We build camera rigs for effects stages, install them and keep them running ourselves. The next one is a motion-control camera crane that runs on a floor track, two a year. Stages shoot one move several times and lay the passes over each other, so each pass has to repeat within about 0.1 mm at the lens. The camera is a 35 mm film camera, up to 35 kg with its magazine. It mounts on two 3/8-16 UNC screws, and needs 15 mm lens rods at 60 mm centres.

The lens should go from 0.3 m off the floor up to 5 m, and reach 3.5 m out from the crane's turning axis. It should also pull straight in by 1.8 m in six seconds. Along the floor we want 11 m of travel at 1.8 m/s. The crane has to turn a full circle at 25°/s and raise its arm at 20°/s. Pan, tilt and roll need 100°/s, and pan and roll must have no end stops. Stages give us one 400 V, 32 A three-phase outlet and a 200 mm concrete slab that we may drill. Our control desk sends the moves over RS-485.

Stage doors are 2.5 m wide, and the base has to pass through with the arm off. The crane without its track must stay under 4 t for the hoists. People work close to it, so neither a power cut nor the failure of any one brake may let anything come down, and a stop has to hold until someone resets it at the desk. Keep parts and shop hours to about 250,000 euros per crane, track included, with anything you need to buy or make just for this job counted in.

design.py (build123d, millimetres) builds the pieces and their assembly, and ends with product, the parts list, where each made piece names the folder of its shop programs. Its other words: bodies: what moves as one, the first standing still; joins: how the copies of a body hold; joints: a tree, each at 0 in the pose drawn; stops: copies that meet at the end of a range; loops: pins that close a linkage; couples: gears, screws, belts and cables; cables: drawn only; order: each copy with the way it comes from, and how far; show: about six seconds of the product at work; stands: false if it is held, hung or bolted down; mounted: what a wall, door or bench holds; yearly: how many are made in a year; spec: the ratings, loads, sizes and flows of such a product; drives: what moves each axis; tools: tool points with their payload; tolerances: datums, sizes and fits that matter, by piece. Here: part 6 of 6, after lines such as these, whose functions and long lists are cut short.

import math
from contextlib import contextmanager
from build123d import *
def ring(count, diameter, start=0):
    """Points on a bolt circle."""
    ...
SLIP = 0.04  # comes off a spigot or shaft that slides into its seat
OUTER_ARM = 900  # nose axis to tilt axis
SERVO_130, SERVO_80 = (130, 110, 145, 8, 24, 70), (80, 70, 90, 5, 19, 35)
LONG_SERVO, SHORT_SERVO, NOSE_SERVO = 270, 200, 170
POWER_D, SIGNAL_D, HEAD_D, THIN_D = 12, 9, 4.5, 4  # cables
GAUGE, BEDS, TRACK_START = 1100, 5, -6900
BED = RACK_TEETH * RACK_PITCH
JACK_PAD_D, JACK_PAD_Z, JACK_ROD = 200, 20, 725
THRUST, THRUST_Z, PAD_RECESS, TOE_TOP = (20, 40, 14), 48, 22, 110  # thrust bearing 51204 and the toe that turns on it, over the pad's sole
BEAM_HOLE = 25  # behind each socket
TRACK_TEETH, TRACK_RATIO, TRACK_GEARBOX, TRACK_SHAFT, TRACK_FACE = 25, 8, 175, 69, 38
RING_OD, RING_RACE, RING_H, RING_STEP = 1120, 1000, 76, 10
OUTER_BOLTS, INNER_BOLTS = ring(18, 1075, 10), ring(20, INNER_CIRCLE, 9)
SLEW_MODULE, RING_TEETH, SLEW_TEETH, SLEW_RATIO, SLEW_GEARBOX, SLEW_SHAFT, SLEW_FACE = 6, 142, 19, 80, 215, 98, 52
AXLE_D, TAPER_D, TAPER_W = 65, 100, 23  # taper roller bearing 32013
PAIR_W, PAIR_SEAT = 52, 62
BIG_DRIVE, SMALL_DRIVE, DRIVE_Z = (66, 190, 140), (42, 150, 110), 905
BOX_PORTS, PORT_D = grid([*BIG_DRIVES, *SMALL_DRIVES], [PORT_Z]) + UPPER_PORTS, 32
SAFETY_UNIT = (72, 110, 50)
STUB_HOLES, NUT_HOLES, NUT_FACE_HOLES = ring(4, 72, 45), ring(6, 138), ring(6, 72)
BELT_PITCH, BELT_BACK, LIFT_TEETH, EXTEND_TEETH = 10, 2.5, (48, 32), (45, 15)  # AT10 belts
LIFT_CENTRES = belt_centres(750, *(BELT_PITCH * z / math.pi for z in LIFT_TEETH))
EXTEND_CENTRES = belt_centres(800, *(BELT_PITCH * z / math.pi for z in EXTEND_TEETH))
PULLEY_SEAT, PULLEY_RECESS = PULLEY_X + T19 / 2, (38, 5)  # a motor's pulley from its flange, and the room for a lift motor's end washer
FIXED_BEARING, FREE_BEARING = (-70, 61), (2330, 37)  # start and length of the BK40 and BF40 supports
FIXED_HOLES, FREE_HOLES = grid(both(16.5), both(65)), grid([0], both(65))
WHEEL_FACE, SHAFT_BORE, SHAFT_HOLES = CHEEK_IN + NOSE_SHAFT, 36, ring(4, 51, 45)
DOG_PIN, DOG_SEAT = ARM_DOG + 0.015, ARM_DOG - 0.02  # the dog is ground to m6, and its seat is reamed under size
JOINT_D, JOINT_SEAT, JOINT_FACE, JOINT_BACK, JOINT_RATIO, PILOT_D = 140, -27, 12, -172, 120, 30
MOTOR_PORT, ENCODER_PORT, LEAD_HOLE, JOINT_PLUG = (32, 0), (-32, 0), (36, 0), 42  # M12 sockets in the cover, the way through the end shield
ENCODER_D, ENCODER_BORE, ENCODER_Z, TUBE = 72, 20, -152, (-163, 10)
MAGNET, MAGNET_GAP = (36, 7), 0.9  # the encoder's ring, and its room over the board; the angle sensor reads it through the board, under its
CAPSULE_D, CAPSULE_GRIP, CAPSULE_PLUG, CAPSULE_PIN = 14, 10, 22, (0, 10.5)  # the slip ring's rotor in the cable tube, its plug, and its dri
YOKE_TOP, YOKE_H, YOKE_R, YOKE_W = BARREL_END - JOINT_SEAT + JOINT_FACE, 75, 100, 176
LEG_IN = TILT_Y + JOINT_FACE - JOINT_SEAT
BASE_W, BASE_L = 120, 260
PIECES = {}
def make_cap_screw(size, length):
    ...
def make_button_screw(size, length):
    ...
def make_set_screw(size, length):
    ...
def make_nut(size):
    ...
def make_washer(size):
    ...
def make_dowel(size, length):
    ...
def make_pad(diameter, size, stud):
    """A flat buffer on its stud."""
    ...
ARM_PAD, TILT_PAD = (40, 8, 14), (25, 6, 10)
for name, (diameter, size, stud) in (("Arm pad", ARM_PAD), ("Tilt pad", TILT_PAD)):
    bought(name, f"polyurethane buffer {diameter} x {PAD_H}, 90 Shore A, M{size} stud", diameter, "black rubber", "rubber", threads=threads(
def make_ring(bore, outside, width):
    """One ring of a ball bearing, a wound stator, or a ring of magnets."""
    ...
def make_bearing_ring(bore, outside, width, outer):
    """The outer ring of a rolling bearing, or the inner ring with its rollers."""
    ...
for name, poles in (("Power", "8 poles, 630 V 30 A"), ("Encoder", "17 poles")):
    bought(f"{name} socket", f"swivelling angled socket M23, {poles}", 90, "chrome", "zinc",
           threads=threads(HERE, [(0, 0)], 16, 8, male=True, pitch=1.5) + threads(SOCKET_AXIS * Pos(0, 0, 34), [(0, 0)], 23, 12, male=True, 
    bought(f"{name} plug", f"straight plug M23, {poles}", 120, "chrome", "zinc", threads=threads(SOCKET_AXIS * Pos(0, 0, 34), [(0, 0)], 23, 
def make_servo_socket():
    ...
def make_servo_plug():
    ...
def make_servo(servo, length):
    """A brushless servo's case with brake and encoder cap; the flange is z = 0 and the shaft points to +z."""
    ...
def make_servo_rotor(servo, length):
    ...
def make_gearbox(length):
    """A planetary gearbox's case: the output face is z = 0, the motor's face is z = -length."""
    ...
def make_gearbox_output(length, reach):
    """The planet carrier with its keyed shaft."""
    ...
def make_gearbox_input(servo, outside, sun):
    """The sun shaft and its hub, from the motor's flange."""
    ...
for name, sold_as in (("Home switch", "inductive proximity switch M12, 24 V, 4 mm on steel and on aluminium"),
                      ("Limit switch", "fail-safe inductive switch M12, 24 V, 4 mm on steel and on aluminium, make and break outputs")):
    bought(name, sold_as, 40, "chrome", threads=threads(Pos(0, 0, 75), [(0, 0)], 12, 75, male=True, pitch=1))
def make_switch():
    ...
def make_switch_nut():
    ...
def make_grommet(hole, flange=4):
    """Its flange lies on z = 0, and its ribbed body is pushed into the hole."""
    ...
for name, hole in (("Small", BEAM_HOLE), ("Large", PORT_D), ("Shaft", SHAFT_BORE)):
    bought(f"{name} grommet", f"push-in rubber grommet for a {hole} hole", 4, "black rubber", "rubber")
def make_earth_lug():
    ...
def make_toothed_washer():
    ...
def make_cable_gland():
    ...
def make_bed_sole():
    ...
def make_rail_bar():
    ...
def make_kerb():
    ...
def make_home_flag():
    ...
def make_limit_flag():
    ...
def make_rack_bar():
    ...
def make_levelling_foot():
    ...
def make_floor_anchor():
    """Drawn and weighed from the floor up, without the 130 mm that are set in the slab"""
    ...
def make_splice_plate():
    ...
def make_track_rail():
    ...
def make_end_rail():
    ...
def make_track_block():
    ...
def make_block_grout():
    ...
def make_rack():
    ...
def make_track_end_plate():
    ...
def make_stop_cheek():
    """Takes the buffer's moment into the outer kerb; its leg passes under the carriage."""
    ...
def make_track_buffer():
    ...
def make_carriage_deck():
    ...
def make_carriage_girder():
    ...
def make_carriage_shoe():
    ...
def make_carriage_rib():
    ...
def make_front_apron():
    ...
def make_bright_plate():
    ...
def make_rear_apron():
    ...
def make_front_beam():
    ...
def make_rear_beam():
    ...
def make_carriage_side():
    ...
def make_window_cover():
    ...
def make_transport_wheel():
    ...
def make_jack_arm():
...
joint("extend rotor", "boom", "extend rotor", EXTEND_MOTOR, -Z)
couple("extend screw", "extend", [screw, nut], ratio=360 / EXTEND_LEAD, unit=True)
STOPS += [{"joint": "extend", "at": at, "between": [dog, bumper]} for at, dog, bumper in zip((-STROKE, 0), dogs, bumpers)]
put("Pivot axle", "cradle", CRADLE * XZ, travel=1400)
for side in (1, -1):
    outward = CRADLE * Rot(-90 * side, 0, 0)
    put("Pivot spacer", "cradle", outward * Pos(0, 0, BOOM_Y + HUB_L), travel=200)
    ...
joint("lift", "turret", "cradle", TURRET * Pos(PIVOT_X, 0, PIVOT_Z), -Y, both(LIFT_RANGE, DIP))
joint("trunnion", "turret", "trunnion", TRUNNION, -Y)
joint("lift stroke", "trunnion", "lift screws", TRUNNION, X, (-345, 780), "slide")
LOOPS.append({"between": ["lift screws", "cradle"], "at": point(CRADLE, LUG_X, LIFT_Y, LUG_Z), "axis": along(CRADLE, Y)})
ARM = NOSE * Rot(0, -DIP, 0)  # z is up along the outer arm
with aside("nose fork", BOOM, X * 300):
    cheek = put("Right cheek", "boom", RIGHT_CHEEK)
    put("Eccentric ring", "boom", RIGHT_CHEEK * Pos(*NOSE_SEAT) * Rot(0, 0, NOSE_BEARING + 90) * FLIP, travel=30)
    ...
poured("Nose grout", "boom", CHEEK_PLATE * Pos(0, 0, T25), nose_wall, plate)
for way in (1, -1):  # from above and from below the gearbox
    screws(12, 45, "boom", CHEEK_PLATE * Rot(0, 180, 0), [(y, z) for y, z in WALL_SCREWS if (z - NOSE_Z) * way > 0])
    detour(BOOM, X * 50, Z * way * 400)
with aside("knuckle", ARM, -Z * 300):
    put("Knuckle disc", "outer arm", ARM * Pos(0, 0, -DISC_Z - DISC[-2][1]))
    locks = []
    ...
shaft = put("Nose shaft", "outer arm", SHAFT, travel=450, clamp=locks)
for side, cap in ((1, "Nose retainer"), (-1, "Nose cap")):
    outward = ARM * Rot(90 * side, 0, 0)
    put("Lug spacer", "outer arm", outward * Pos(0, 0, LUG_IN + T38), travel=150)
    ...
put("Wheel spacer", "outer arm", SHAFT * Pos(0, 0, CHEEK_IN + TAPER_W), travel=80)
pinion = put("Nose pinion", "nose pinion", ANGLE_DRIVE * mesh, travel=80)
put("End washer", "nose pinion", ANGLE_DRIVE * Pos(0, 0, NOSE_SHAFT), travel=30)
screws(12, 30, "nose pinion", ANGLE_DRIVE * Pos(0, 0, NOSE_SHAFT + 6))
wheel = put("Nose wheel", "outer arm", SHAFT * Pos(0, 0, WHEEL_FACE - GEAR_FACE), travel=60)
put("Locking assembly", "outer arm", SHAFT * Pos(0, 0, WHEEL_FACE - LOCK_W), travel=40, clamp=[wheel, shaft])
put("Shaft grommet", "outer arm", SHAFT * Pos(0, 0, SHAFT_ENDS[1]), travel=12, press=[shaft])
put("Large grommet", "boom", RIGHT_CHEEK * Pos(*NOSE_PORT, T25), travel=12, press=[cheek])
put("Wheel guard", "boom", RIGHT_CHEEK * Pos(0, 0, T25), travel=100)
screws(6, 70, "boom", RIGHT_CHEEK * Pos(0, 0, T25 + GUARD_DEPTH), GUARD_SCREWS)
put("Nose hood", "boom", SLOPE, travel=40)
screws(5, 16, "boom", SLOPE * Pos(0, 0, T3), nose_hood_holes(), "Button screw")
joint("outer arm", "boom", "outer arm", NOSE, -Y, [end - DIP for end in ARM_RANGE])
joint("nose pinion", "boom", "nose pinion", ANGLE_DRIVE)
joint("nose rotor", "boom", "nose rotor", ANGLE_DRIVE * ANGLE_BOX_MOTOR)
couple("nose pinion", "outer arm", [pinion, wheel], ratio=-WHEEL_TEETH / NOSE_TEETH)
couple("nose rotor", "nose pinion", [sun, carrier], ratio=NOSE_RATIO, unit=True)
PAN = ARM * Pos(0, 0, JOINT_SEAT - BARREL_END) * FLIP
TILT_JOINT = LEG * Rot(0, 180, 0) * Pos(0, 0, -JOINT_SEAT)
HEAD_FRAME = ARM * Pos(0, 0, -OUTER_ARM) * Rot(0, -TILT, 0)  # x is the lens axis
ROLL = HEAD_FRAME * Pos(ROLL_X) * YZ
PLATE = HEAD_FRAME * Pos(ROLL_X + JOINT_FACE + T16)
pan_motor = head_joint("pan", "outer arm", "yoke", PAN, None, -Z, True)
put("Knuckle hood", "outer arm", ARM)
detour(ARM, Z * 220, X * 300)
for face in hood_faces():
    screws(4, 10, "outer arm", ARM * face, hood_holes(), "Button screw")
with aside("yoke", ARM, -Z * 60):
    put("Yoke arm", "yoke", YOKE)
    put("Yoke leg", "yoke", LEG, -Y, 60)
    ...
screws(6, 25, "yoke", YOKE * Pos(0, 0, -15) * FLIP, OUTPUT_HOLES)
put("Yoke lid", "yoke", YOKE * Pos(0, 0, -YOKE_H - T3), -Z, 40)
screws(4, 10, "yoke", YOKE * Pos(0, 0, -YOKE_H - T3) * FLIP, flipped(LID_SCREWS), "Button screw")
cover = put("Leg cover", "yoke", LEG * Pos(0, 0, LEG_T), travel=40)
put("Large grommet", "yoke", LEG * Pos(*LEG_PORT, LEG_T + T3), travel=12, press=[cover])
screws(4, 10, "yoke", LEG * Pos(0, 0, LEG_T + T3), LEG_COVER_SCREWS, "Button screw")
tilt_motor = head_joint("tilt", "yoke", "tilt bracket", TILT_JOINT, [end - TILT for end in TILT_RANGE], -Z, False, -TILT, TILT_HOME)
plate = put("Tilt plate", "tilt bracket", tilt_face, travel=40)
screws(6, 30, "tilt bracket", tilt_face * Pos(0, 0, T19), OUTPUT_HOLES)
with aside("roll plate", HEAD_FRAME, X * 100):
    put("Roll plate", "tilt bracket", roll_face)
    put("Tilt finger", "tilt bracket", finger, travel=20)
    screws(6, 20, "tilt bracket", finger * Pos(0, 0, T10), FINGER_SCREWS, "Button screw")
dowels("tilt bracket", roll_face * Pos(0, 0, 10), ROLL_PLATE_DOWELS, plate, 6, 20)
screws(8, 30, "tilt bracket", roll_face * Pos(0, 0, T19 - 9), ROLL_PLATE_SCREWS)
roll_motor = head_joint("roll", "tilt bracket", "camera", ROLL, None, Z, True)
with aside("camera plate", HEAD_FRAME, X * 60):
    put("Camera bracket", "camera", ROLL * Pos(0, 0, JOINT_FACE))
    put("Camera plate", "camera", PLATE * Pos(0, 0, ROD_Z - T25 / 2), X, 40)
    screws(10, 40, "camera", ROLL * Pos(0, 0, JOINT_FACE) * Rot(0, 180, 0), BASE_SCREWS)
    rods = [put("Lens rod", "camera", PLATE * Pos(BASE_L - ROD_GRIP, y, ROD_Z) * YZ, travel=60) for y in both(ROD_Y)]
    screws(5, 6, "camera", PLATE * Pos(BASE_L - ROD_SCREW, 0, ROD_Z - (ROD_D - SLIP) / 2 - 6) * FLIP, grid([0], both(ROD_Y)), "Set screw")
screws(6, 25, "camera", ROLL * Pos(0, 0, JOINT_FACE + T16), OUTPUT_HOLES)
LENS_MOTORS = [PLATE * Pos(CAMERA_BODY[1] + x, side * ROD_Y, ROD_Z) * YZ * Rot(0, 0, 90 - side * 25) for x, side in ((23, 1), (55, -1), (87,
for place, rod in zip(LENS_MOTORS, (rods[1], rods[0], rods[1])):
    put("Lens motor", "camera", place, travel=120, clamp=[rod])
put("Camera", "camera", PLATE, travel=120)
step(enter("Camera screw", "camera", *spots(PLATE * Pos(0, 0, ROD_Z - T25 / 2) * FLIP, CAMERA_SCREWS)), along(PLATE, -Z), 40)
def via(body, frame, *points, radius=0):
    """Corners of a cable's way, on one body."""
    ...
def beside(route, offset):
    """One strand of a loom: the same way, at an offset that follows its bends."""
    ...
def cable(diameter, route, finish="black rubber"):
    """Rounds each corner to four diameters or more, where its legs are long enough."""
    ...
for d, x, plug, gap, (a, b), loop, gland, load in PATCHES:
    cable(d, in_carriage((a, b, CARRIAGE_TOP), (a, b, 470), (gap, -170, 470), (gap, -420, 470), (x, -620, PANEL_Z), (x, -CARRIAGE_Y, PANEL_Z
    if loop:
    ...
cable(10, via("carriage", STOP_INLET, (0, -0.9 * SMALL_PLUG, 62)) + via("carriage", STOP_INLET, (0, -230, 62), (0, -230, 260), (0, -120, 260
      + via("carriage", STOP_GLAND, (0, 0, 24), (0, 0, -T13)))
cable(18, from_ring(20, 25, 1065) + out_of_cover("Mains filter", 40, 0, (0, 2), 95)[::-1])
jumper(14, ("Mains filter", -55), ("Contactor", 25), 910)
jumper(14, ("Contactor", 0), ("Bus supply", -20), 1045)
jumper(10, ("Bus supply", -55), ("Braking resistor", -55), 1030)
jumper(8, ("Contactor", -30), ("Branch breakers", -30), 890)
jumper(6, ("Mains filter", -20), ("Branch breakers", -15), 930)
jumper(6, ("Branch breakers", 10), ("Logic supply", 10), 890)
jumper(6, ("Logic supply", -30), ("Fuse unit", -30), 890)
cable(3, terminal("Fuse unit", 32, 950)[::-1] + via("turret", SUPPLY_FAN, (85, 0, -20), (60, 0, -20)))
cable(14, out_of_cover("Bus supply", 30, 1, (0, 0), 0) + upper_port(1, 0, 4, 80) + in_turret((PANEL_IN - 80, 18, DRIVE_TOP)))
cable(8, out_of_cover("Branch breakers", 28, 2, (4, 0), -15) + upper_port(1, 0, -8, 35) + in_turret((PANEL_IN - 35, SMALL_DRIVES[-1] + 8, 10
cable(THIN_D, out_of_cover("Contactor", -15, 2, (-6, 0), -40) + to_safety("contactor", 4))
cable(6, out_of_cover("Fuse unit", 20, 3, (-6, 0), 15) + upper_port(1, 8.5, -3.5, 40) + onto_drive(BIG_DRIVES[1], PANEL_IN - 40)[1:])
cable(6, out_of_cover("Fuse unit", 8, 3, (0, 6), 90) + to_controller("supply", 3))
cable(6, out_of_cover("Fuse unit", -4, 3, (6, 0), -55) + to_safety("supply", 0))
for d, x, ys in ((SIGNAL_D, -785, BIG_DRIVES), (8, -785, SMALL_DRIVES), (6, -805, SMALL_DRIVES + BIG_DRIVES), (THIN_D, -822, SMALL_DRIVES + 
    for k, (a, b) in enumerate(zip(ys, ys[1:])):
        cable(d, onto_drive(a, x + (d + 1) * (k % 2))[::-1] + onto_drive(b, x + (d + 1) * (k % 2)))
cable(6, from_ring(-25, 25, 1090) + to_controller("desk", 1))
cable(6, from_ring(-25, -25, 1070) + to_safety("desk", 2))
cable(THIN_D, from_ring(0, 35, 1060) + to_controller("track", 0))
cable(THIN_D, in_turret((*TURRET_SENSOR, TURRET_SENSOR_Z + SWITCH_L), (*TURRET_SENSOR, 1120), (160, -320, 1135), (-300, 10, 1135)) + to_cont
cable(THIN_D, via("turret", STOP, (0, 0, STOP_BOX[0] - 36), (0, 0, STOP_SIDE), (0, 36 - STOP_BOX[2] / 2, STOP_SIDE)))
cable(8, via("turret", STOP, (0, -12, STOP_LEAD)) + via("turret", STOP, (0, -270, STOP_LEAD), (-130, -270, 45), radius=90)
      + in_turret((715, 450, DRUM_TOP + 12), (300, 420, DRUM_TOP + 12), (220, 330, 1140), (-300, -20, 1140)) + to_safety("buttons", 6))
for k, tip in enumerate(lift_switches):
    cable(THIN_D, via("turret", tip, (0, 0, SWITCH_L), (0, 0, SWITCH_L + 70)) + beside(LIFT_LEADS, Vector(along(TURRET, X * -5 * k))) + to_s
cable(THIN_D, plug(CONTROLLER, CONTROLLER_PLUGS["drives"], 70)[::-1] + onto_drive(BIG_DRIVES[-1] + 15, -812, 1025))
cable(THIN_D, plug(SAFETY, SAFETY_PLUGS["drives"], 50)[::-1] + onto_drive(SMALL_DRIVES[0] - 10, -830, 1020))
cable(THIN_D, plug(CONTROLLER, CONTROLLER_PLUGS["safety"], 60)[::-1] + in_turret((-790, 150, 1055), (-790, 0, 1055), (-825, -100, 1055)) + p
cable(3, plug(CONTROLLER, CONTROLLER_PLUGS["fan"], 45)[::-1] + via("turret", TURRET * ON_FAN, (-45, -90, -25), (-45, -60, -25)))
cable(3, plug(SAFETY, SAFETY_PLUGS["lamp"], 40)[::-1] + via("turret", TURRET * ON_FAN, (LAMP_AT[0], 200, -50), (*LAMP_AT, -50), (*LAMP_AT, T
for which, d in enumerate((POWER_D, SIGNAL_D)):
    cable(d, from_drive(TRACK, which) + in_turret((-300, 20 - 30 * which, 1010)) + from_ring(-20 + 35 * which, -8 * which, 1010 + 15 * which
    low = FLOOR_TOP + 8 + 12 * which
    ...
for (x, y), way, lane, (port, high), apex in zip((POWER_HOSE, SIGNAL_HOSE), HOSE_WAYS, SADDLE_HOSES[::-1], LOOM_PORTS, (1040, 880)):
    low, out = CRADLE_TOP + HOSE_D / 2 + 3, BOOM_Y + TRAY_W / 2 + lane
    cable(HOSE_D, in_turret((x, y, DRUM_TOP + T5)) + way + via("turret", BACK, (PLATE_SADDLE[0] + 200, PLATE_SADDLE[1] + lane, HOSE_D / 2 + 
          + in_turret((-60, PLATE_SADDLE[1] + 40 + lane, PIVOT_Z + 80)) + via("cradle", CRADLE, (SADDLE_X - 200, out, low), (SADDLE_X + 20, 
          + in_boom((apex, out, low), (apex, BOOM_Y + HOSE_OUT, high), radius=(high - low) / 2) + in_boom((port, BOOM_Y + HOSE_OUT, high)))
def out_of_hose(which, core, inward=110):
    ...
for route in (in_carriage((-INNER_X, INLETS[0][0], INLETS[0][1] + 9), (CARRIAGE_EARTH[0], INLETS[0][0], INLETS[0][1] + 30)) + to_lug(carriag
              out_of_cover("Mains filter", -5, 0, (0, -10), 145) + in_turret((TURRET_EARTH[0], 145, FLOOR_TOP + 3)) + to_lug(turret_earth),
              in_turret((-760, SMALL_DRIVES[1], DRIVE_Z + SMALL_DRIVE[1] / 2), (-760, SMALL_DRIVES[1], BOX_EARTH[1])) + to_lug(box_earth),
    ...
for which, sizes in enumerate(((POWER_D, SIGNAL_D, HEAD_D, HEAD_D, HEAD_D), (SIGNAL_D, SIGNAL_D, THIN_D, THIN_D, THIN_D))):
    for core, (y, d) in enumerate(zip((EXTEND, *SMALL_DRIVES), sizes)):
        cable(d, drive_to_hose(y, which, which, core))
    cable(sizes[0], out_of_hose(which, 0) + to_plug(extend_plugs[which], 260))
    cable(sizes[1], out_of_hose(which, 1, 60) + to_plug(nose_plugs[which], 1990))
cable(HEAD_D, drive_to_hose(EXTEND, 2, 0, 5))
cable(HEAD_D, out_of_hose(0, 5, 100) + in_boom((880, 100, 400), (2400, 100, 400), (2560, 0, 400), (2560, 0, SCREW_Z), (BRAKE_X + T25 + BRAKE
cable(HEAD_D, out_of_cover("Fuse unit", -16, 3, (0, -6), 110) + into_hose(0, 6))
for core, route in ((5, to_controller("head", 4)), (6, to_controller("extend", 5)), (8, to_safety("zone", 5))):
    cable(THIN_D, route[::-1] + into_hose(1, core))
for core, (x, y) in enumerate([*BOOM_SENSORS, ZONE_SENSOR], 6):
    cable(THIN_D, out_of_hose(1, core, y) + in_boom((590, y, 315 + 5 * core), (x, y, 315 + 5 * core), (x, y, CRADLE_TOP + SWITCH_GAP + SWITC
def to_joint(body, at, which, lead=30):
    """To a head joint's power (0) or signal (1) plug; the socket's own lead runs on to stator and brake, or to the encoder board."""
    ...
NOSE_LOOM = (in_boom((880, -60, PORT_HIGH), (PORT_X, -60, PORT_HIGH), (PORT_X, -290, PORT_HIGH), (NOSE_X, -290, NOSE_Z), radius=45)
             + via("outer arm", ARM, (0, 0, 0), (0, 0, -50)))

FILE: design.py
YOKE_LOOM = via("yoke", PAN, (0, 0, TUBE[0] + CAPSULE_GRIP)) + via("yoke", ARM, (0, 0, -YOKE_TOP - 45), *[(0, y, z) for y, z in (
    (-LEG_IN - 32, -YOKE_TOP - 45), (-LEG_IN - 32, LEG_PORT[1] - OUTER_ARM), (-LEG_IN - 225, LEG_PORT[1] - OUTER_ARM), (-LEG_IN - 225, -OUTER_ARM))], radius=24)
TILT_LOOM = via("yoke", TILT_JOINT, (0, 0, TUBE[0])) + via("tilt bracket", HEAD_FRAME, (0, -66, 0), (-60, -66, 0))
HEAD_CORES = [(0, 2), (1, 2), (0, 3), (1, 3), (0, 4), (1, 4), (1, 5), (0, 6)]  # hose and core: pan, tilt, roll, the head's bus and its 24 V
RING_PLUG, ROLL_TURN = CAPSULE_END - CAPSULE_PLUG, JOINT_BACK - JOINT_PLUG - 30
for k, ((which, core), (y, z)) in enumerate(zip(HEAD_CORES, [*ring(7, 10.8), (0, 0)])):
    d, strand = (HEAD_D, THIN_D)[which], beside(NOSE_LOOM, Vector(along(BOOM, Y * y + Z * z)))
    end = to_joint("outer arm", PAN, which) if k < 2 else [(body, at + Z * (PAN * Pos(0, 0, RING_PLUG)).position.Z - Z * at.Z, 0) for body, at, _ in strand[-1:]]
    cable(d, out_of_hose(which, core, 20) + strand + end)
    if 2 <= k < 7:  # beyond the pan slip ring, the bus and its 24 V share a cable
        strand = beside(YOKE_LOOM + TILT_LOOM, Vector(*ring(5, 7.8)[k - 2]))
        end = to_joint("yoke", TILT_JOINT, which, 38) if k < 4 else to_joint("tilt bracket", ROLL, which) if k < 6 else via("tilt bracket", ROLL, (0, 0, RING_PLUG - 25), (0, 0, RING_PLUG))
        turn = via("tilt bracket", ROLL, *{4: [(-66, 0, ROLL_TURN), (0, 36, ROLL_TURN)], 5: [(-66, 0, ROLL_TURN)], 6: [(-66, 0, RING_PLUG - 25)]}.get(k, []))
        cable(HEAD_D if k == 6 else d, (strand[:5] if k < 4 else strand[:-1] + turn) + end)
cable(HEAD_D, via("camera", ROLL, (0, -4, TUBE[0] + CAPSULE_GRIP)) + via("camera", PLATE, (CAMERA_BODY[0], 0, -4)))
for motor, side, high in zip(LENS_MOTORS, (1, -1, 1), (0, 0, 3.2)):
    x = (PLATE.inverse() * motor).position.X
    cable(3, via("camera", ROLL, (3.5 * side, high, TUBE[0] + CAPSULE_GRIP))
          + via("camera", PLATE, (20, 3.5 * side, high), (20, side * 90, high), (x + 11, side * 90, 1.5 * high - 58)) + via("camera", motor, (38, -side * 30, 11), (38, -side * 12, 11)))


def copies(name, piece):
    return [place * piece for place in PLACES[name]]


if __name__ == "__main__":
    assembly = Compound(children=[
        *copies("Bed sole", make_bed_sole()),  # Bed sole
        *copies("Rail bar", make_rail_bar()),  # Rail bar
        *copies("Kerb", make_kerb()),  # Kerb
        *copies("Rack bar", make_rack_bar()),  # Rack bar
        *copies("Levelling foot", make_levelling_foot()),  # Levelling foot
        *copies("Floor anchor", make_floor_anchor()),  # Floor anchor
        *copies("Splice plate", make_splice_plate()),  # Splice plate
        *copies("Home flag", make_home_flag()),  # Home flag
        *copies("Limit flag", make_limit_flag()),  # Limit flag
        *copies("Track block", make_track_block()),  # Track block
        *copies("End rail", make_end_rail()),  # End rail
        *copies("Track rail", make_track_rail()),  # Track rail
        *copies("Rack", make_rack()),  # Rack
        *copies("Track end plate", make_track_end_plate()),  # Track end plate
        *copies("Stop cheek", make_stop_cheek()),  # Stop cheek
        *copies("Track buffer", make_track_buffer()),  # Track buffer
        *copies("Carriage deck", make_carriage_deck()),  # Carriage deck
        *copies("Carriage girder", make_carriage_girder()),  # Carriage girder
        *copies("Carriage rib", make_carriage_rib()),  # Carriage rib
        *copies("Carriage shoe", make_carriage_shoe()),  # Carriage shoe
        *copies("Front beam", make_front_beam()),  # Front beam
        *copies("Rear beam", make_rear_beam()),  # Rear beam
        *copies("Front apron", make_front_apron()),  # Front apron
        *copies("Rear apron", make_rear_apron()),  # Rear apron
        *copies("Carriage side", make_carriage_side()),  # Carriage side
        *copies("Jack arm", make_jack_arm()),  # Jack arm
        *copies("Jack post", make_jack_post()),  # Jack post
        *copies("Jack nut", make_jack_nut()),  # Jack nut
        *copies("Jack cap", make_jack_cap()),  # Jack cap
        *copies("Small grommet", make_grommet(BEAM_HOLE)),  # Small grommet
        *copies("Jack screw", make_threaded_rod(24, JACK_ROD)),  # Jack screw
        *copies("Jack toe", make_jack_toe()),  # Jack toe
        *copies("Thrust bearing", make_ring(*THRUST)),  # Thrust bearing
        *copies("Jack pad", make_jack_pad()),  # Jack pad
        *copies("Pin washer", make_pin_washer()),  # Pin washer
        *copies("Transport wheel", make_transport_wheel()),  # Transport wheel
        *copies("Earth lug", make_earth_lug()),  # Earth lug
        *copies("Toothed washer", make_toothed_washer()),  # Toothed washer
        *copies("Track drive plate", make_track_drive_plate()),  # Track drive plate
        *copies("Track gearbox", make_gearbox(TRACK_GEARBOX)),  # Track gearbox
        *copies("Track gearbox output", make_gearbox_output(TRACK_GEARBOX, TRACK_SHAFT)),  # Track gearbox output
        *copies("Track gearbox input", make_gearbox_input(SERVO_130, 50, 115)),  # Track gearbox input
        *copies("Long servo", make_servo(SERVO_130, LONG_SERVO)),  # Long servo
        *copies("Long servo rotor", make_servo_rotor(SERVO_130, LONG_SERVO)),  # Long servo rotor
        *copies("Power socket", make_servo_socket()),  # Power socket
        *copies("Power plug", make_servo_plug()),  # Power plug
        *copies("Encoder socket", make_servo_socket()),  # Encoder socket
        *copies("Encoder plug", make_servo_plug()),  # Encoder plug
        *copies("Track pinion", make_track_pinion()),  # Track pinion
        *copies("End washer", make_end_washer()),  # End washer
        *copies("Home switch", make_switch()),  # Home switch
        *copies("Switch nut", make_switch_nut()),  # Switch nut
        *copies("Limit switch", make_switch()),  # Limit switch
        *copies("Block grout", make_block_grout()),  # Block grout
        *copies("Window cover", make_window_cover()),  # Window cover
        *copies("Cable arm", make_cable_arm()),  # Cable arm
        *copies("Connector panel", make_connector_panel()),  # Connector panel
        *copies("Feedback socket", make_socket(*CONNECTORS["Feedback"])),  # Feedback socket
        *copies("Feedback plug", make_plug(*CONNECTORS["Feedback"])),  # Feedback plug
        *copies("Motor socket", make_socket(*CONNECTORS["Motor"])),  # Motor socket
        *copies("Motor plug", make_plug(*CONNECTORS["Motor"])),  # Motor plug
        *copies("Large socket", make_socket(*CONNECTORS["Large"])),  # Large socket
        *copies("Large plug", make_plug(*CONNECTORS["Large"])),  # Large plug
        *copies("Stop socket", make_socket(*CONNECTORS["Stop"])),  # Stop socket
        *copies("Stop plug", make_plug(*CONNECTORS["Stop"])),  # Stop plug
        *copies("Small socket", make_socket(*CONNECTORS["Small"])),  # Small socket
        *copies("Small plug", make_plug(*CONNECTORS["Small"])),  # Small plug
        *copies("Supply inlet", make_supply_inlet()),  # Supply inlet
        *copies("Cable gland", make_cable_gland()),  # Cable gland
        *copies("Bright plate", make_bright_plate()),  # Bright plate
        *copies("Slewing ring inner", make_slewing_ring_inner()),  # Slewing ring inner
        *copies("Slewing ring outer", make_slewing_ring_outer()),  # Slewing ring outer
        *copies("Lower ring grout", make_ring_grout(RING_SEAT, RING_RACE, INNER_BOLTS)),  # Lower ring grout
        *copies("Turret floor", make_turret_floor()),  # Turret floor
        *copies("Spring block", make_spring_block()),  # Spring block
        *copies("Front shell", make_front_shell()),  # Front shell
        *copies("Ring band", make_ring_band()),  # Ring band
        *copies("Rear shell", make_rear_shell()),  # Rear shell
        *copies("Turret deck", make_turret_deck()),  # Turret deck
        *copies("Riser", make_riser()),  # Riser
        *copies("Post", make_post()),  # Post
        *copies("Post cap", make_post_cap()),  # Post cap
        *copies("Gusset", make_gusset()),  # Gusset
        *copies("Stay", make_stay()),  # Stay
        *copies("Ledge", make_ledge()),  # Ledge
        *copies("Loom duct", make_loom_duct()),  # Loom duct
        *copies("Upper ring grout", make_ring_grout(RING_RACE + 1, RING_OD, OUTER_BOLTS)),  # Upper ring grout
        *copies("Slew drive plate", make_slew_drive_plate()),  # Slew drive plate
        *copies("Slew gearbox", make_gearbox(SLEW_GEARBOX)),  # Slew gearbox
        *copies("Slew gearbox output", make_gearbox_output(SLEW_GEARBOX, SLEW_SHAFT)),  # Slew gearbox output
        *copies("Slew gearbox input", make_gearbox_input(SERVO_130, 50, 115)),  # Slew gearbox input
        *copies("Short servo", make_servo(SERVO_130, SHORT_SERVO)),  # Short servo
        *copies("Short servo rotor", make_servo_rotor(SERVO_130, SHORT_SERVO)),  # Short servo rotor
        *copies("Slew pinion", make_slew_pinion()),  # Slew pinion
        *copies("Plate bush", make_plate_bush()),  # Plate bush
        *copies("Slew spring", make_slew_spring()),  # Slew spring
        *copies("Main slip ring", make_main_slip_ring()),  # Main slip ring
        *copies("Main slip ring rotor", make_main_slip_ring_rotor()),  # Main slip ring rotor
        *copies("Cable cleat", make_cable_cleat()),  # Cable cleat
        *copies("Power plate", make_power_plate()),  # Power plate
        *copies("Port wall", make_port_wall()),  # Port wall
        *copies("Fan wall", make_fan_wall()),  # Fan wall
        *copies("Large grommet", make_grommet(PORT_D)),  # Large grommet
        *copies("Mains filter", make_panel_unit(*POWER_UNITS["Mains filter"][3])),  # Mains filter
        *copies("Contactor", make_panel_unit(*POWER_UNITS["Contactor"][3])),  # Contactor
        *copies("Branch breakers", make_panel_unit(*POWER_UNITS["Branch breakers"][3])),  # Branch breakers
        *copies("Logic supply", make_panel_unit(*POWER_UNITS["Logic supply"][3])),  # Logic supply
        *copies("Fuse unit", make_panel_unit(*POWER_UNITS["Fuse unit"][3])),  # Fuse unit
        *copies("Bus supply", make_panel_unit(*POWER_UNITS["Bus supply"][3])),  # Bus supply
        *copies("Braking resistor", make_panel_unit(*POWER_UNITS["Braking resistor"][3])),  # Braking resistor
        *copies("Fan", make_fan()),  # Fan
        *copies("Power cover", make_power_cover()),  # Power cover
        *copies("Box panel", make_box_panel()),  # Box panel
        *copies("Box floor", make_box_floor()),  # Box floor
        *copies("Box side", make_box_side()),  # Box side
        *copies("Large drive", make_panel_unit(*BIG_DRIVE)),  # Large drive
        *copies("Small drive", make_panel_unit(*SMALL_DRIVE)),  # Small drive
        *copies("Safety controller", make_panel_unit(*SAFETY_UNIT)),  # Safety controller
        *copies("Board spacer", make_spacer(SPACER)),  # Board spacer
        *copies("Controller board", make_controller_board()),  # Controller board
        *copies("Box lid", make_box_lid()),  # Box lid
        *copies("Fan plate", make_fan_plate()),  # Fan plate
        *copies("Warning lamp", make_warning_lamp()),  # Warning lamp
        *copies("Stop box", make_stop_box()),  # Stop box
        *copies("Stop button", make_stop_button()),  # Stop button
        *copies("Trunnion plate", make_trunnion_plate()),  # Trunnion plate
        *copies("Trunnion rib", make_trunnion_rib()),  # Trunnion rib
        *copies("Trunnion ear", make_trunnion_ear()),  # Trunnion ear
        *copies("Trunnion stub", make_trunnion_stub()),  # Trunnion stub
        *copies("Pillow block", make_pillow_block()),  # Pillow block
        *copies("Pillow block ring", make_pillow_block_ring()),  # Pillow block ring
        *copies("Lift nut housing", make_lift_nut_housing()),  # Lift nut housing
        *copies("Lift nut", make_lift_nut()),  # Lift nut
        *copies("Lift screw", make_lift_screw()),  # Lift screw
        *copies("Lift nut pulley", make_pulley(LIFT_TEETH[0], 54, NUT_FACE_HOLES)),  # Lift nut pulley
        *copies("Pulley spacer", make_pulley_spacer()),  # Pulley spacer
        *copies("Lift belt", make_belt(LIFT_TEETH, LIFT_CENTRES)),  # Lift belt
        *copies("Lift motor pulley", make_pulley(LIFT_TEETH[1], SERVO_130[4], motor=True, recess=PULLEY_RECESS)),  # Lift motor pulley
        *copies("Lift guard", make_lift_guard()),  # Lift guard
        *copies("Lift buffer", make_lift_buffer()),  # Lift buffer
        *copies("Stop collar", make_stop_collar()),  # Stop collar
        *copies("Axle washer", make_axle_washer()),  # Axle washer

        *copies("Rod end", make_rod_end()),  # Rod end
        *copies("Hatch", make_hatch()),  # Hatch
        *copies("Hose fitting", make_fitting(False)),  # Hose fitting
        *copies("Back plate", make_back_plate()),  # Back plate
        *copies("Hose saddle", make_hose_saddle()),  # Hose saddle
        *copies("Cradle floor", make_cradle_floor()),  # Cradle floor
        *copies("Cradle wall", make_cradle_wall()),  # Cradle wall
        *copies("Nut wall", make_nut_wall()),  # Nut wall
        *copies("Cradle front", make_cradle_front()),  # Cradle front
        *copies("Cradle side", make_cradle_side()),  # Cradle side
        *copies("Cradle pad", make_cradle_pad()),  # Cradle pad
        *copies("Lift lug", make_lift_lug()),  # Lift lug
        *copies("Cradle hub", make_cradle_hub()),  # Cradle hub
        *copies("Lift cam", make_lift_cam()),  # Lift cam
        *copies("Loop tray", make_loop_tray()),  # Loop tray
        *copies("Bumper", make_bumper()),  # Bumper
        *copies("Boom floor", make_boom_floor()),  # Boom floor
        *copies("Motor bulkhead", make_motor_bulkhead()),  # Motor bulkhead
        *copies("Bulkhead", make_bulkhead()),  # Bulkhead
        *copies("Stop dog", make_stop_dog()),  # Stop dog
        *copies("Left boom side", make_left_boom_side()),  # Left boom side
        *copies("Right boom side", make_right_boom_side()),  # Right boom side
        *copies("Boom roof", make_boom_roof()),  # Boom roof
        *copies("Front bulkhead", make_front_bulkhead()),  # Front bulkhead
        *copies("Nose floor", make_nose_floor()),  # Nose floor
        *copies("Nose wall", make_nose_wall()),  # Nose wall
        *copies("Nose side", make_nose_side()),  # Nose side
        *copies("Nose roof", make_nose_roof()),  # Nose roof
        *copies("Extend rail", make_extend_rail()),  # Extend rail
        *copies("Extend block", make_extend_block()),  # Extend block
        *copies("Extend screw", make_extend_screw()),  # Extend screw
        *copies("Extend nut", make_extend_nut()),  # Extend nut
        *copies("Nut plate", make_nut_plate()),  # Nut plate
        *copies("Fixed support", make_support(FIXED_BEARING[1], FIXED_HOLES)),  # Fixed support
        *copies("Fixed support ring", make_support_ring(FIXED_BEARING[1])),  # Fixed support ring
        *copies("Free support", make_support(FREE_BEARING[1], FREE_HOLES)),  # Free support
        *copies("Free support ring", make_support_ring(FREE_BEARING[1])),  # Free support ring
        *copies("Brake bracket", make_brake_bracket()),  # Brake bracket
        *copies("Screw brake", make_screw_brake()),  # Screw brake
        *copies("Screw brake disc", make_screw_brake_disc()),  # Screw brake disc
        *copies("Motor plate", make_motor_plate()),  # Motor plate
        *copies("Extend screw pulley", make_pulley(EXTEND_TEETH[0], 30)),  # Extend screw pulley
        *copies("Extend belt", make_belt(EXTEND_TEETH, EXTEND_CENTRES)),  # Extend belt
        *copies("Extend motor pulley", make_pulley(EXTEND_TEETH[1], SERVO_130[4], motor=True)),  # Extend motor pulley
        *copies("Belt guard", make_belt_guard()),  # Belt guard
        *copies("Hose elbow", make_fitting(True)),  # Hose elbow
        *copies("Tail cover", make_tail_cover()),  # Tail cover
        *copies("Pivot axle", make_pivot_axle()),  # Pivot axle
        *copies("Pivot spacer", make_pivot_spacer()),  # Pivot spacer
        *copies("Post head", make_post_head()),  # Post head
        *copies("Pivot cup", make_bearing_ring(AXLE_D, TAPER_D, PAIR_W, True)),  # Pivot cup
        *copies("Pivot cone", make_bearing_ring(AXLE_D, TAPER_D, PAIR_W, False)),  # Pivot cone
        *copies("Post grout", make_post_grout()),  # Post grout
        *copies("Pivot cap", make_pivot_cap()),  # Pivot cap
        *copies("Lift pin", make_lift_pin()),  # Lift pin
        *copies("Switch bracket", make_switch_bracket()),  # Switch bracket
        *copies("Right cheek", make_right_cheek()),  # Right cheek
        *copies("Eccentric ring", make_eccentric_ring()),  # Eccentric ring
        *copies("Nose gearbox", make_nose_gearbox()),  # Nose gearbox
        *copies("Nose gearbox output", make_nose_gearbox_output()),  # Nose gearbox output
        *copies("Nose gearbox input", make_nose_gearbox_input()),  # Nose gearbox input
        *copies("Nose servo", make_servo(SERVO_80, NOSE_SERVO)),  # Nose servo
        *copies("Nose servo rotor", make_servo_rotor(SERVO_80, NOSE_SERVO)),  # Nose servo rotor
        *copies("Cheek plate", make_cheek_plate()),  # Cheek plate
        *copies("Left cheek", make_left_cheek()),  # Left cheek
        *copies("Arm stop", make_arm_stop()),  # Arm stop
        *copies("Arm pad", make_pad(*ARM_PAD)),  # Arm pad
        *copies("Nose grout", make_nose_grout()),  # Nose grout
        *copies("Knuckle disc", make_knuckle_disc()),  # Knuckle disc
        *copies("Knuckle lug", make_knuckle_lug()),  # Knuckle lug
        *copies("Locking assembly", make_locking_assembly()),  # Locking assembly
        *copies("Pan barrel", make_pan_barrel()),  # Pan barrel
        *copies("Nose shaft", make_nose_shaft()),  # Nose shaft
        *copies("Lug spacer", make_lug_spacer()),  # Lug spacer
        *copies("Nose cup", make_bearing_ring(AXLE_D, TAPER_D, TAPER_W, True)),  # Nose cup
        *copies("Nose cone", make_bearing_ring(AXLE_D, TAPER_D, TAPER_W, False)),  # Nose cone
        *copies("Nose retainer", make_nose_retainer()),  # Nose retainer
        *copies("Shaft ring", make_shaft_ring()),  # Shaft ring
        *copies("Nose cap", make_nose_cap()),  # Nose cap
        *copies("Wheel spacer", make_wheel_spacer()),  # Wheel spacer
        *copies("Nose pinion", make_nose_pinion()),  # Nose pinion
        *copies("Nose wheel", make_nose_wheel()),  # Nose wheel
        *copies("Shaft grommet", make_grommet(SHAFT_BORE, 2)),  # Shaft grommet
        *copies("Wheel guard", make_wheel_guard()),  # Wheel guard
        *copies("Nose hood", make_nose_hood()),  # Nose hood
        *copies("Gear housing", make_gear_housing()),  # Gear housing
        *copies("Output bearing outer", make_output_bearing_outer()),  # Output bearing outer
        *copies("Output bearing inner", make_output_bearing_inner()),  # Output bearing inner
        *copies("Output hub", make_output_hub()),  # Output hub
        *copies("Cable tube", make_cable_tube()),  # Cable tube
        *copies("Flexspline", make_flexspline()),  # Flexspline
        *copies("V-ring", make_v_ring()),  # V-ring
        *copies("Circular spline", make_circular_spline()),  # Circular spline
        *copies("Motor housing", make_motor_housing()),  # Motor housing
        *copies("Joint stator", make_ring(52, 85, 26)),  # Joint stator
        *copies("Rotor shaft", make_rotor_shaft()),  # Rotor shaft
        *copies("Joint rotor", make_ring(30, 51, 26)),  # Joint rotor
        *copies("Rotor bearing outer", make_ring(29, 37, 7)),  # Rotor bearing outer
        *copies("Rotor bearing inner", make_ring(25, 28.8, 7)),  # Rotor bearing inner
        *copies("End shield", make_end_shield()),  # End shield
        *copies("Wave generator", make_wave_generator()),  # Wave generator
        *copies("Joint brake", make_joint_brake()),  # Joint brake
        *copies("Joint brake disc", make_joint_brake_disc()),  # Joint brake disc
        *copies("Encoder ring", make_ring(2 * SEAT + SLIP, *MAGNET)),  # Encoder ring
        *copies("Encoder board", make_encoder_board()),  # Encoder board
        *copies("Home vane", make_home_vane()),  # Home vane
        *copies("Joint cover", make_joint_cover()),  # Joint cover
        *copies("Joint power socket", make_joint_socket()),  # Joint power socket
        *copies("Joint signal socket", make_joint_socket()),  # Joint signal socket
        *copies("Head slip ring", make_head_slip_ring()),  # Head slip ring
        *copies("Head slip ring rotor", make_head_slip_ring_rotor()),  # Head slip ring rotor
        *copies("Joint power plug", make_joint_plug()),  # Joint power plug
        *copies("Joint signal plug", make_joint_plug()),  # Joint signal plug
        *copies("Slip ring plug", make_slip_ring_plug()),  # Slip ring plug
        *copies("Knuckle hood", make_knuckle_hood()),  # Knuckle hood
        *copies("Yoke arm", make_yoke_arm()),  # Yoke arm
        *copies("Yoke leg", make_yoke_leg()),  # Yoke leg
        *copies("Tilt stop", make_tilt_stop()),  # Tilt stop
        *copies("Tilt pad", make_pad(*TILT_PAD)),  # Tilt pad
        *copies("Yoke lid", make_yoke_lid()),  # Yoke lid
        *copies("Leg cover", make_leg_cover()),  # Leg cover
        *copies("Tilt plate", make_tilt_plate()),  # Tilt plate
        *copies("Roll plate", make_roll_plate()),  # Roll plate
        *copies("Tilt finger", make_tilt_finger()),  # Tilt finger
        *copies("Camera bracket", make_camera_bracket()),  # Camera bracket
        *copies("Camera plate", make_camera_plate()),  # Camera plate
        *copies("Lens rod", make_lens_rod()),  # Lens rod
        *copies("Lens motor", make_lens_motor()),  # Lens motor
        *copies("Camera", make_camera()),  # Camera
        *copies("Camera screw", make_camera_screw()),  # Camera screw
        *copies("Button screw M4x10", make_button_screw(4, 10)),  # Button screw M4x10
        *copies("Button screw M4x16", make_button_screw(4, 16)),  # Button screw M4x16
        *copies("Button screw M4x20", make_button_screw(4, 20)),  # Button screw M4x20
        *copies("Button screw M5x16", make_button_screw(5, 16)),  # Button screw M5x16
        *copies("Button screw M6x12", make_button_screw(6, 12)),  # Button screw M6x12
        *copies("Button screw M6x16", make_button_screw(6, 16)),  # Button screw M6x16
        *copies("Button screw M6x20", make_button_screw(6, 20)),  # Button screw M6x20
        *copies("Dowel 6x20", make_dowel(6, 20)),  # Dowel 6x20
        *copies("Dowel 10x30", make_dowel(10, 30)),  # Dowel 10x30
        *copies("Dowel 16x40", make_dowel(16, 40)),  # Dowel 16x40
        *copies("Dowel 25x80", make_dowel(DOG_PIN, 80)),  # Dowel 25x80
        *copies("Nut M8", make_nut(8)),  # Nut M8
        *copies("Nut M10", make_nut(10)),  # Nut M10
        *copies("Nut M20", make_nut(20)),  # Nut M20
        *copies("Nut M24", make_nut(24)),  # Nut M24
        *copies("Screw M3x6", make_cap_screw(3, 6)),  # Screw M3x6
        *copies("Screw M3x8", make_cap_screw(3, 8)),  # Screw M3x8
        *copies("Screw M4x16", make_cap_screw(4, 16)),  # Screw M4x16
        *copies("Screw M4x30", make_cap_screw(4, 30)),  # Screw M4x30
        *copies("Screw M5x8", make_cap_screw(5, 8)),  # Screw M5x8
        *copies("Screw M5x10", make_cap_screw(5, 10)),  # Screw M5x10
        *copies("Screw M5x12", make_cap_screw(5, 12)),  # Screw M5x12
        *copies("Screw M5x14", make_cap_screw(5, 14)),  # Screw M5x14
        *copies("Screw M5x20", make_cap_screw(5, 20)),  # Screw M5x20
        *copies("Screw M5x25", make_cap_screw(5, 25)),  # Screw M5x25
        *copies("Screw M5x30", make_cap_screw(5, 30)),  # Screw M5x30
        *copies("Screw M5x70", make_cap_screw(5, 70)),  # Screw M5x70
        *copies("Screw M6x8", make_cap_screw(6, 8)),  # Screw M6x8
        *copies("Screw M6x14", make_cap_screw(6, 14)),  # Screw M6x14
        *copies("Screw M6x16", make_cap_screw(6, 16)),  # Screw M6x16
        *copies("Screw M6x25", make_cap_screw(6, 25)),  # Screw M6x25
        *copies("Screw M6x30", make_cap_screw(6, 30)),  # Screw M6x30
        *copies("Screw M6x50", make_cap_screw(6, 50)),  # Screw M6x50
        *copies("Screw M6x70", make_cap_screw(6, 70)),  # Screw M6x70
        *copies("Screw M8x16", make_cap_screw(8, 16)),  # Screw M8x16
        *copies("Screw M8x20", make_cap_screw(8, 20)),  # Screw M8x20
        *copies("Screw M8x25", make_cap_screw(8, 25)),  # Screw M8x25
        *copies("Screw M8x30", make_cap_screw(8, 30)),  # Screw M8x30
        *copies("Screw M8x35", make_cap_screw(8, 35)),  # Screw M8x35
        *copies("Screw M8x40", make_cap_screw(8, 40)),  # Screw M8x40
        *copies("Screw M8x45", make_cap_screw(8, 45)),  # Screw M8x45
        *copies("Screw M8x90", make_cap_screw(8, 90)),  # Screw M8x90
        *copies("Screw M10x30", make_cap_screw(10, 30)),  # Screw M10x30
        *copies("Screw M10x35", make_cap_screw(10, 35)),  # Screw M10x35
        *copies("Screw M10x40", make_cap_screw(10, 40)),  # Screw M10x40
        *copies("Screw M10x45", make_cap_screw(10, 45)),  # Screw M10x45
        *copies("Screw M10x80", make_cap_screw(10, 80)),  # Screw M10x80
        *copies("Screw M10x100", make_cap_screw(10, 100)),  # Screw M10x100
        *copies("Screw M12x30", make_cap_screw(12, 30)),  # Screw M12x30
        *copies("Screw M12x40", make_cap_screw(12, 40)),  # Screw M12x40
        *copies("Screw M12x45", make_cap_screw(12, 45)),  # Screw M12x45
        *copies("Screw M12x90", make_cap_screw(12, 90)),  # Screw M12x90
        *copies("Screw M16x40", make_cap_screw(16, 40)),  # Screw M16x40
        *copies("Screw M16x45", make_cap_screw(16, 45)),  # Screw M16x45
        *copies("Screw M16x50", make_cap_screw(16, 50)),  # Screw M16x50
        *copies("Screw M16x70", make_cap_screw(16, 70)),  # Screw M16x70
        *copies("Screw M16x140", make_cap_screw(16, 140)),  # Screw M16x140
        *copies("Screw M20x90", make_cap_screw(20, 90)),  # Screw M20x90
        *copies("Set screw M5x6", make_set_screw(5, 6)),  # Set screw M5x6
        *copies("Washer M8", make_washer(8)),  # Washer M8
        *copies("Washer M10", make_washer(10)),  # Washer M10
        *copies("Washer M12", make_washer(12)),  # Washer M12
    ])

product = {
    "name": "Studio motion-control camera crane",
    "yearly": 2,

    "pieces": PIECES,
    "bodies": BODIES,
    "joins": JOINS,
    # Each range is that of the joint alone; the controller also keeps the head clear of floor, track and boom
    # The lift meets buffers 1 degree above its range and 2 below it; outer arm and tilt meet theirs 2 and 3 degrees past each end
    "joints": JOINTS,
    "stops": STOPS,
    "loops": LOOPS,
    "couples": COUPLES,
    # Rated torques and forces are those of the motors through their gearing, less its losses; the drives limit the peaks
    "drives": [
        # 14 N m x 8 on a pinion of 100 mm; 2 m/s takes 3060 rpm
        {"joint": "track", "by": track_motor, "rated": 2100, "peak": 6300, "speed": 2000, "brake": True},
        # 7 N m x 80 x 142 / 19
        {"joint": "rotate", "by": slew_motor, "rated": 3000, "peak": 5000, "speed": 30, "brake": True},
        # Two motors push with 22.4 kN. Their lever runs from 0.82 m with the boom down to 0.45 m with it up, where weight's moment is less too.
        {"joint": "lift", "by": lift_motors[0], "rated": 15500, "peak": 36000, "speed": 24, "brake": True},
        # 7 N m x 3 on a lead of 25 mm
        {"joint": "extend", "by": extend_motor, "rated": 4700, "peak": 12000, "speed": 380, "brake": True},
        # 3.2 N m x 100 x 4
        {"joint": "outer arm", "by": nose_motor, "rated": 1080, "peak": 1600, "speed": 40, "brake": True},
        # 2.3 N m x 120. The encoder gives the rotor's angle at once; a run to the vane's edge then finds which of its 120 turns it is in
        {"joint": "pan", "by": pan_motor, "rated": 175, "peak": 350, "speed": 120, "brake": True},
        {"joint": "tilt", "by": tilt_motor, "rated": 175, "peak": 350, "speed": 120, "brake": True},
        {"joint": "roll", "by": roll_motor, "rated": 175, "peak": 350, "speed": 120, "brake": True},
    ],
    "tools": [{"on": "Camera plate-1", "at": point(PLATE, BASE_L / 2, 0, 0), "payload_kg": 35}],
    # Supply rails; their units stand under the power cover
    #   400 V three-phase, 32 A: supply inlet, third patch cable, main slip ring, mains filter with its breaker, contactor, bus supply.
    #   560 V DC, 30 A (60 A peak), with the braking resistor: from the bus supply along the five large drives.
    #   230 V: from the contactor through the 16 A breaker along the four small drives (1.5 mm2), and from the filter through the 6 A breaker to the logic supply.
    #     Each small drive has a bus of its own, with a built-in braking resistor for what its axis gives back.
    #   24 V, 20 A, through the fuse unit: 12 A along the drives for their logic and brakes (1.5 mm2); 6 A to camera and lens motors, through both
    #     head slip rings; 2 A to the controller board and the box's fan; 2 A to the safety controller, its lamp and the supply's fan.
    #   5 V, 0.2 A: from each drive to its encoder, in the encoder cable.
    #   Earth: studs on carriage, turret, amplifier box, trunnion and boom; the head by the earth cores of its motors.
    # Motors: each has one power cable (three phases, earth and the brake's pair) and one encoder cable, both with keyed plugs; its drive switches the brake
    #   Track: third large drive, main slip ring, first and second patch cables.
    #   Rotate: second large drive, through the drum.  Lift: first and fifth large drives, through the deck's notch.
    #   Extend: fourth large drive; outer arm: first small drive; both through the two hoses and the extend loop.
    #   The extend drive also switches the screw's brake and reads its encoder; if screw and motor disagree, it closes both brakes.
    #   Pan: second small drive, hoses, hollow nose shaft.  Tilt and roll: third and fourth, on through the pan slip ring.
    # Controller board: CAN to the nine drives; RS-485 to the desk at the first small socket; inputs for the four home switches (the track's by the
    #   fifth patch cable) and for the safety controller's state; the head's bus: RS-485 to the three lens motors, and the camera's run, sync and shutter pulse.
    # Safety controller: two channels through the two stop buttons and the desk's loop (fourth patch cable), and the limit switches of track and lift.
    #   It also trips if the lift is more than 34 degrees up while the boom is more than 0.9 m in, with its tail over the amplifier box.
    #   On a trip the drives stop under power at once; 1.2 s later their torque is off, the contactor opens, all brakes close and the lamp goes out.
    #   It stays so until the reset key at the desk is pressed and let go, and only if the contactor's mirror contact shows it open.
    # The boards' plugs carry 24 V at most. The desk is left out, so its stop lead is parked on a blind socket on the carriage's left side.
    "cables": CABLES,
    # Screws on turning parts, the rod ends, the jacks' toes and the wheels' nuts go in with thread-locking compound.
    # Rails are shimmed straight on their welded seats; the pivot's spacers and the nose's caps are faced at fitting to set the bearings
    "order": BENCHES[0],
    # Dowel holes that are reamed through both pieces while their screws hold them; the cheeks then sit on a mandrel through both bearing seats
    "tolerances": {"together": [["Cheek plate", "Left cheek"], ["Cheek plate", "Right cheek"], ["Arm stop", "Left cheek"], ["Roll plate", "Tilt plate"]]},
    "show": [
        {"move": {"lift": 40, "rotate": -15, "outer arm": -40, "pan": 15, "tilt": -35, "roll": 0, "extend": 0, "track": -1200}, "seconds": 2},
        {"move": {"lift": 55, "rotate": -70, "outer arm": 60, "pan": 70, "tilt": -130, "roll": 0, "extend": -900, "track": -2600}, "seconds": 2.5},
        {"move": {"lift": 23, "rotate": -110, "outer arm": -23, "pan": 140, "tilt": -22, "roll": 180, "extend": -1700, "track": -1300}, "seconds": 2.5},
        {"move": {"lift": 0, "rotate": 0, "outer arm": 0, "pan": 0, "tilt": 0, "roll": 0, "extend": 0, "track": 0}, "seconds": 4.5},
    ],
    # The boom has no counterweight, so anchors draw the track down onto its feet, against tipping and against the buffers' push
    "stands": False,
    "mounted": anchored,
    "spec": {"grams": 3500000 + round(232 * BEDS * BED, -4), "volts": 400},
}
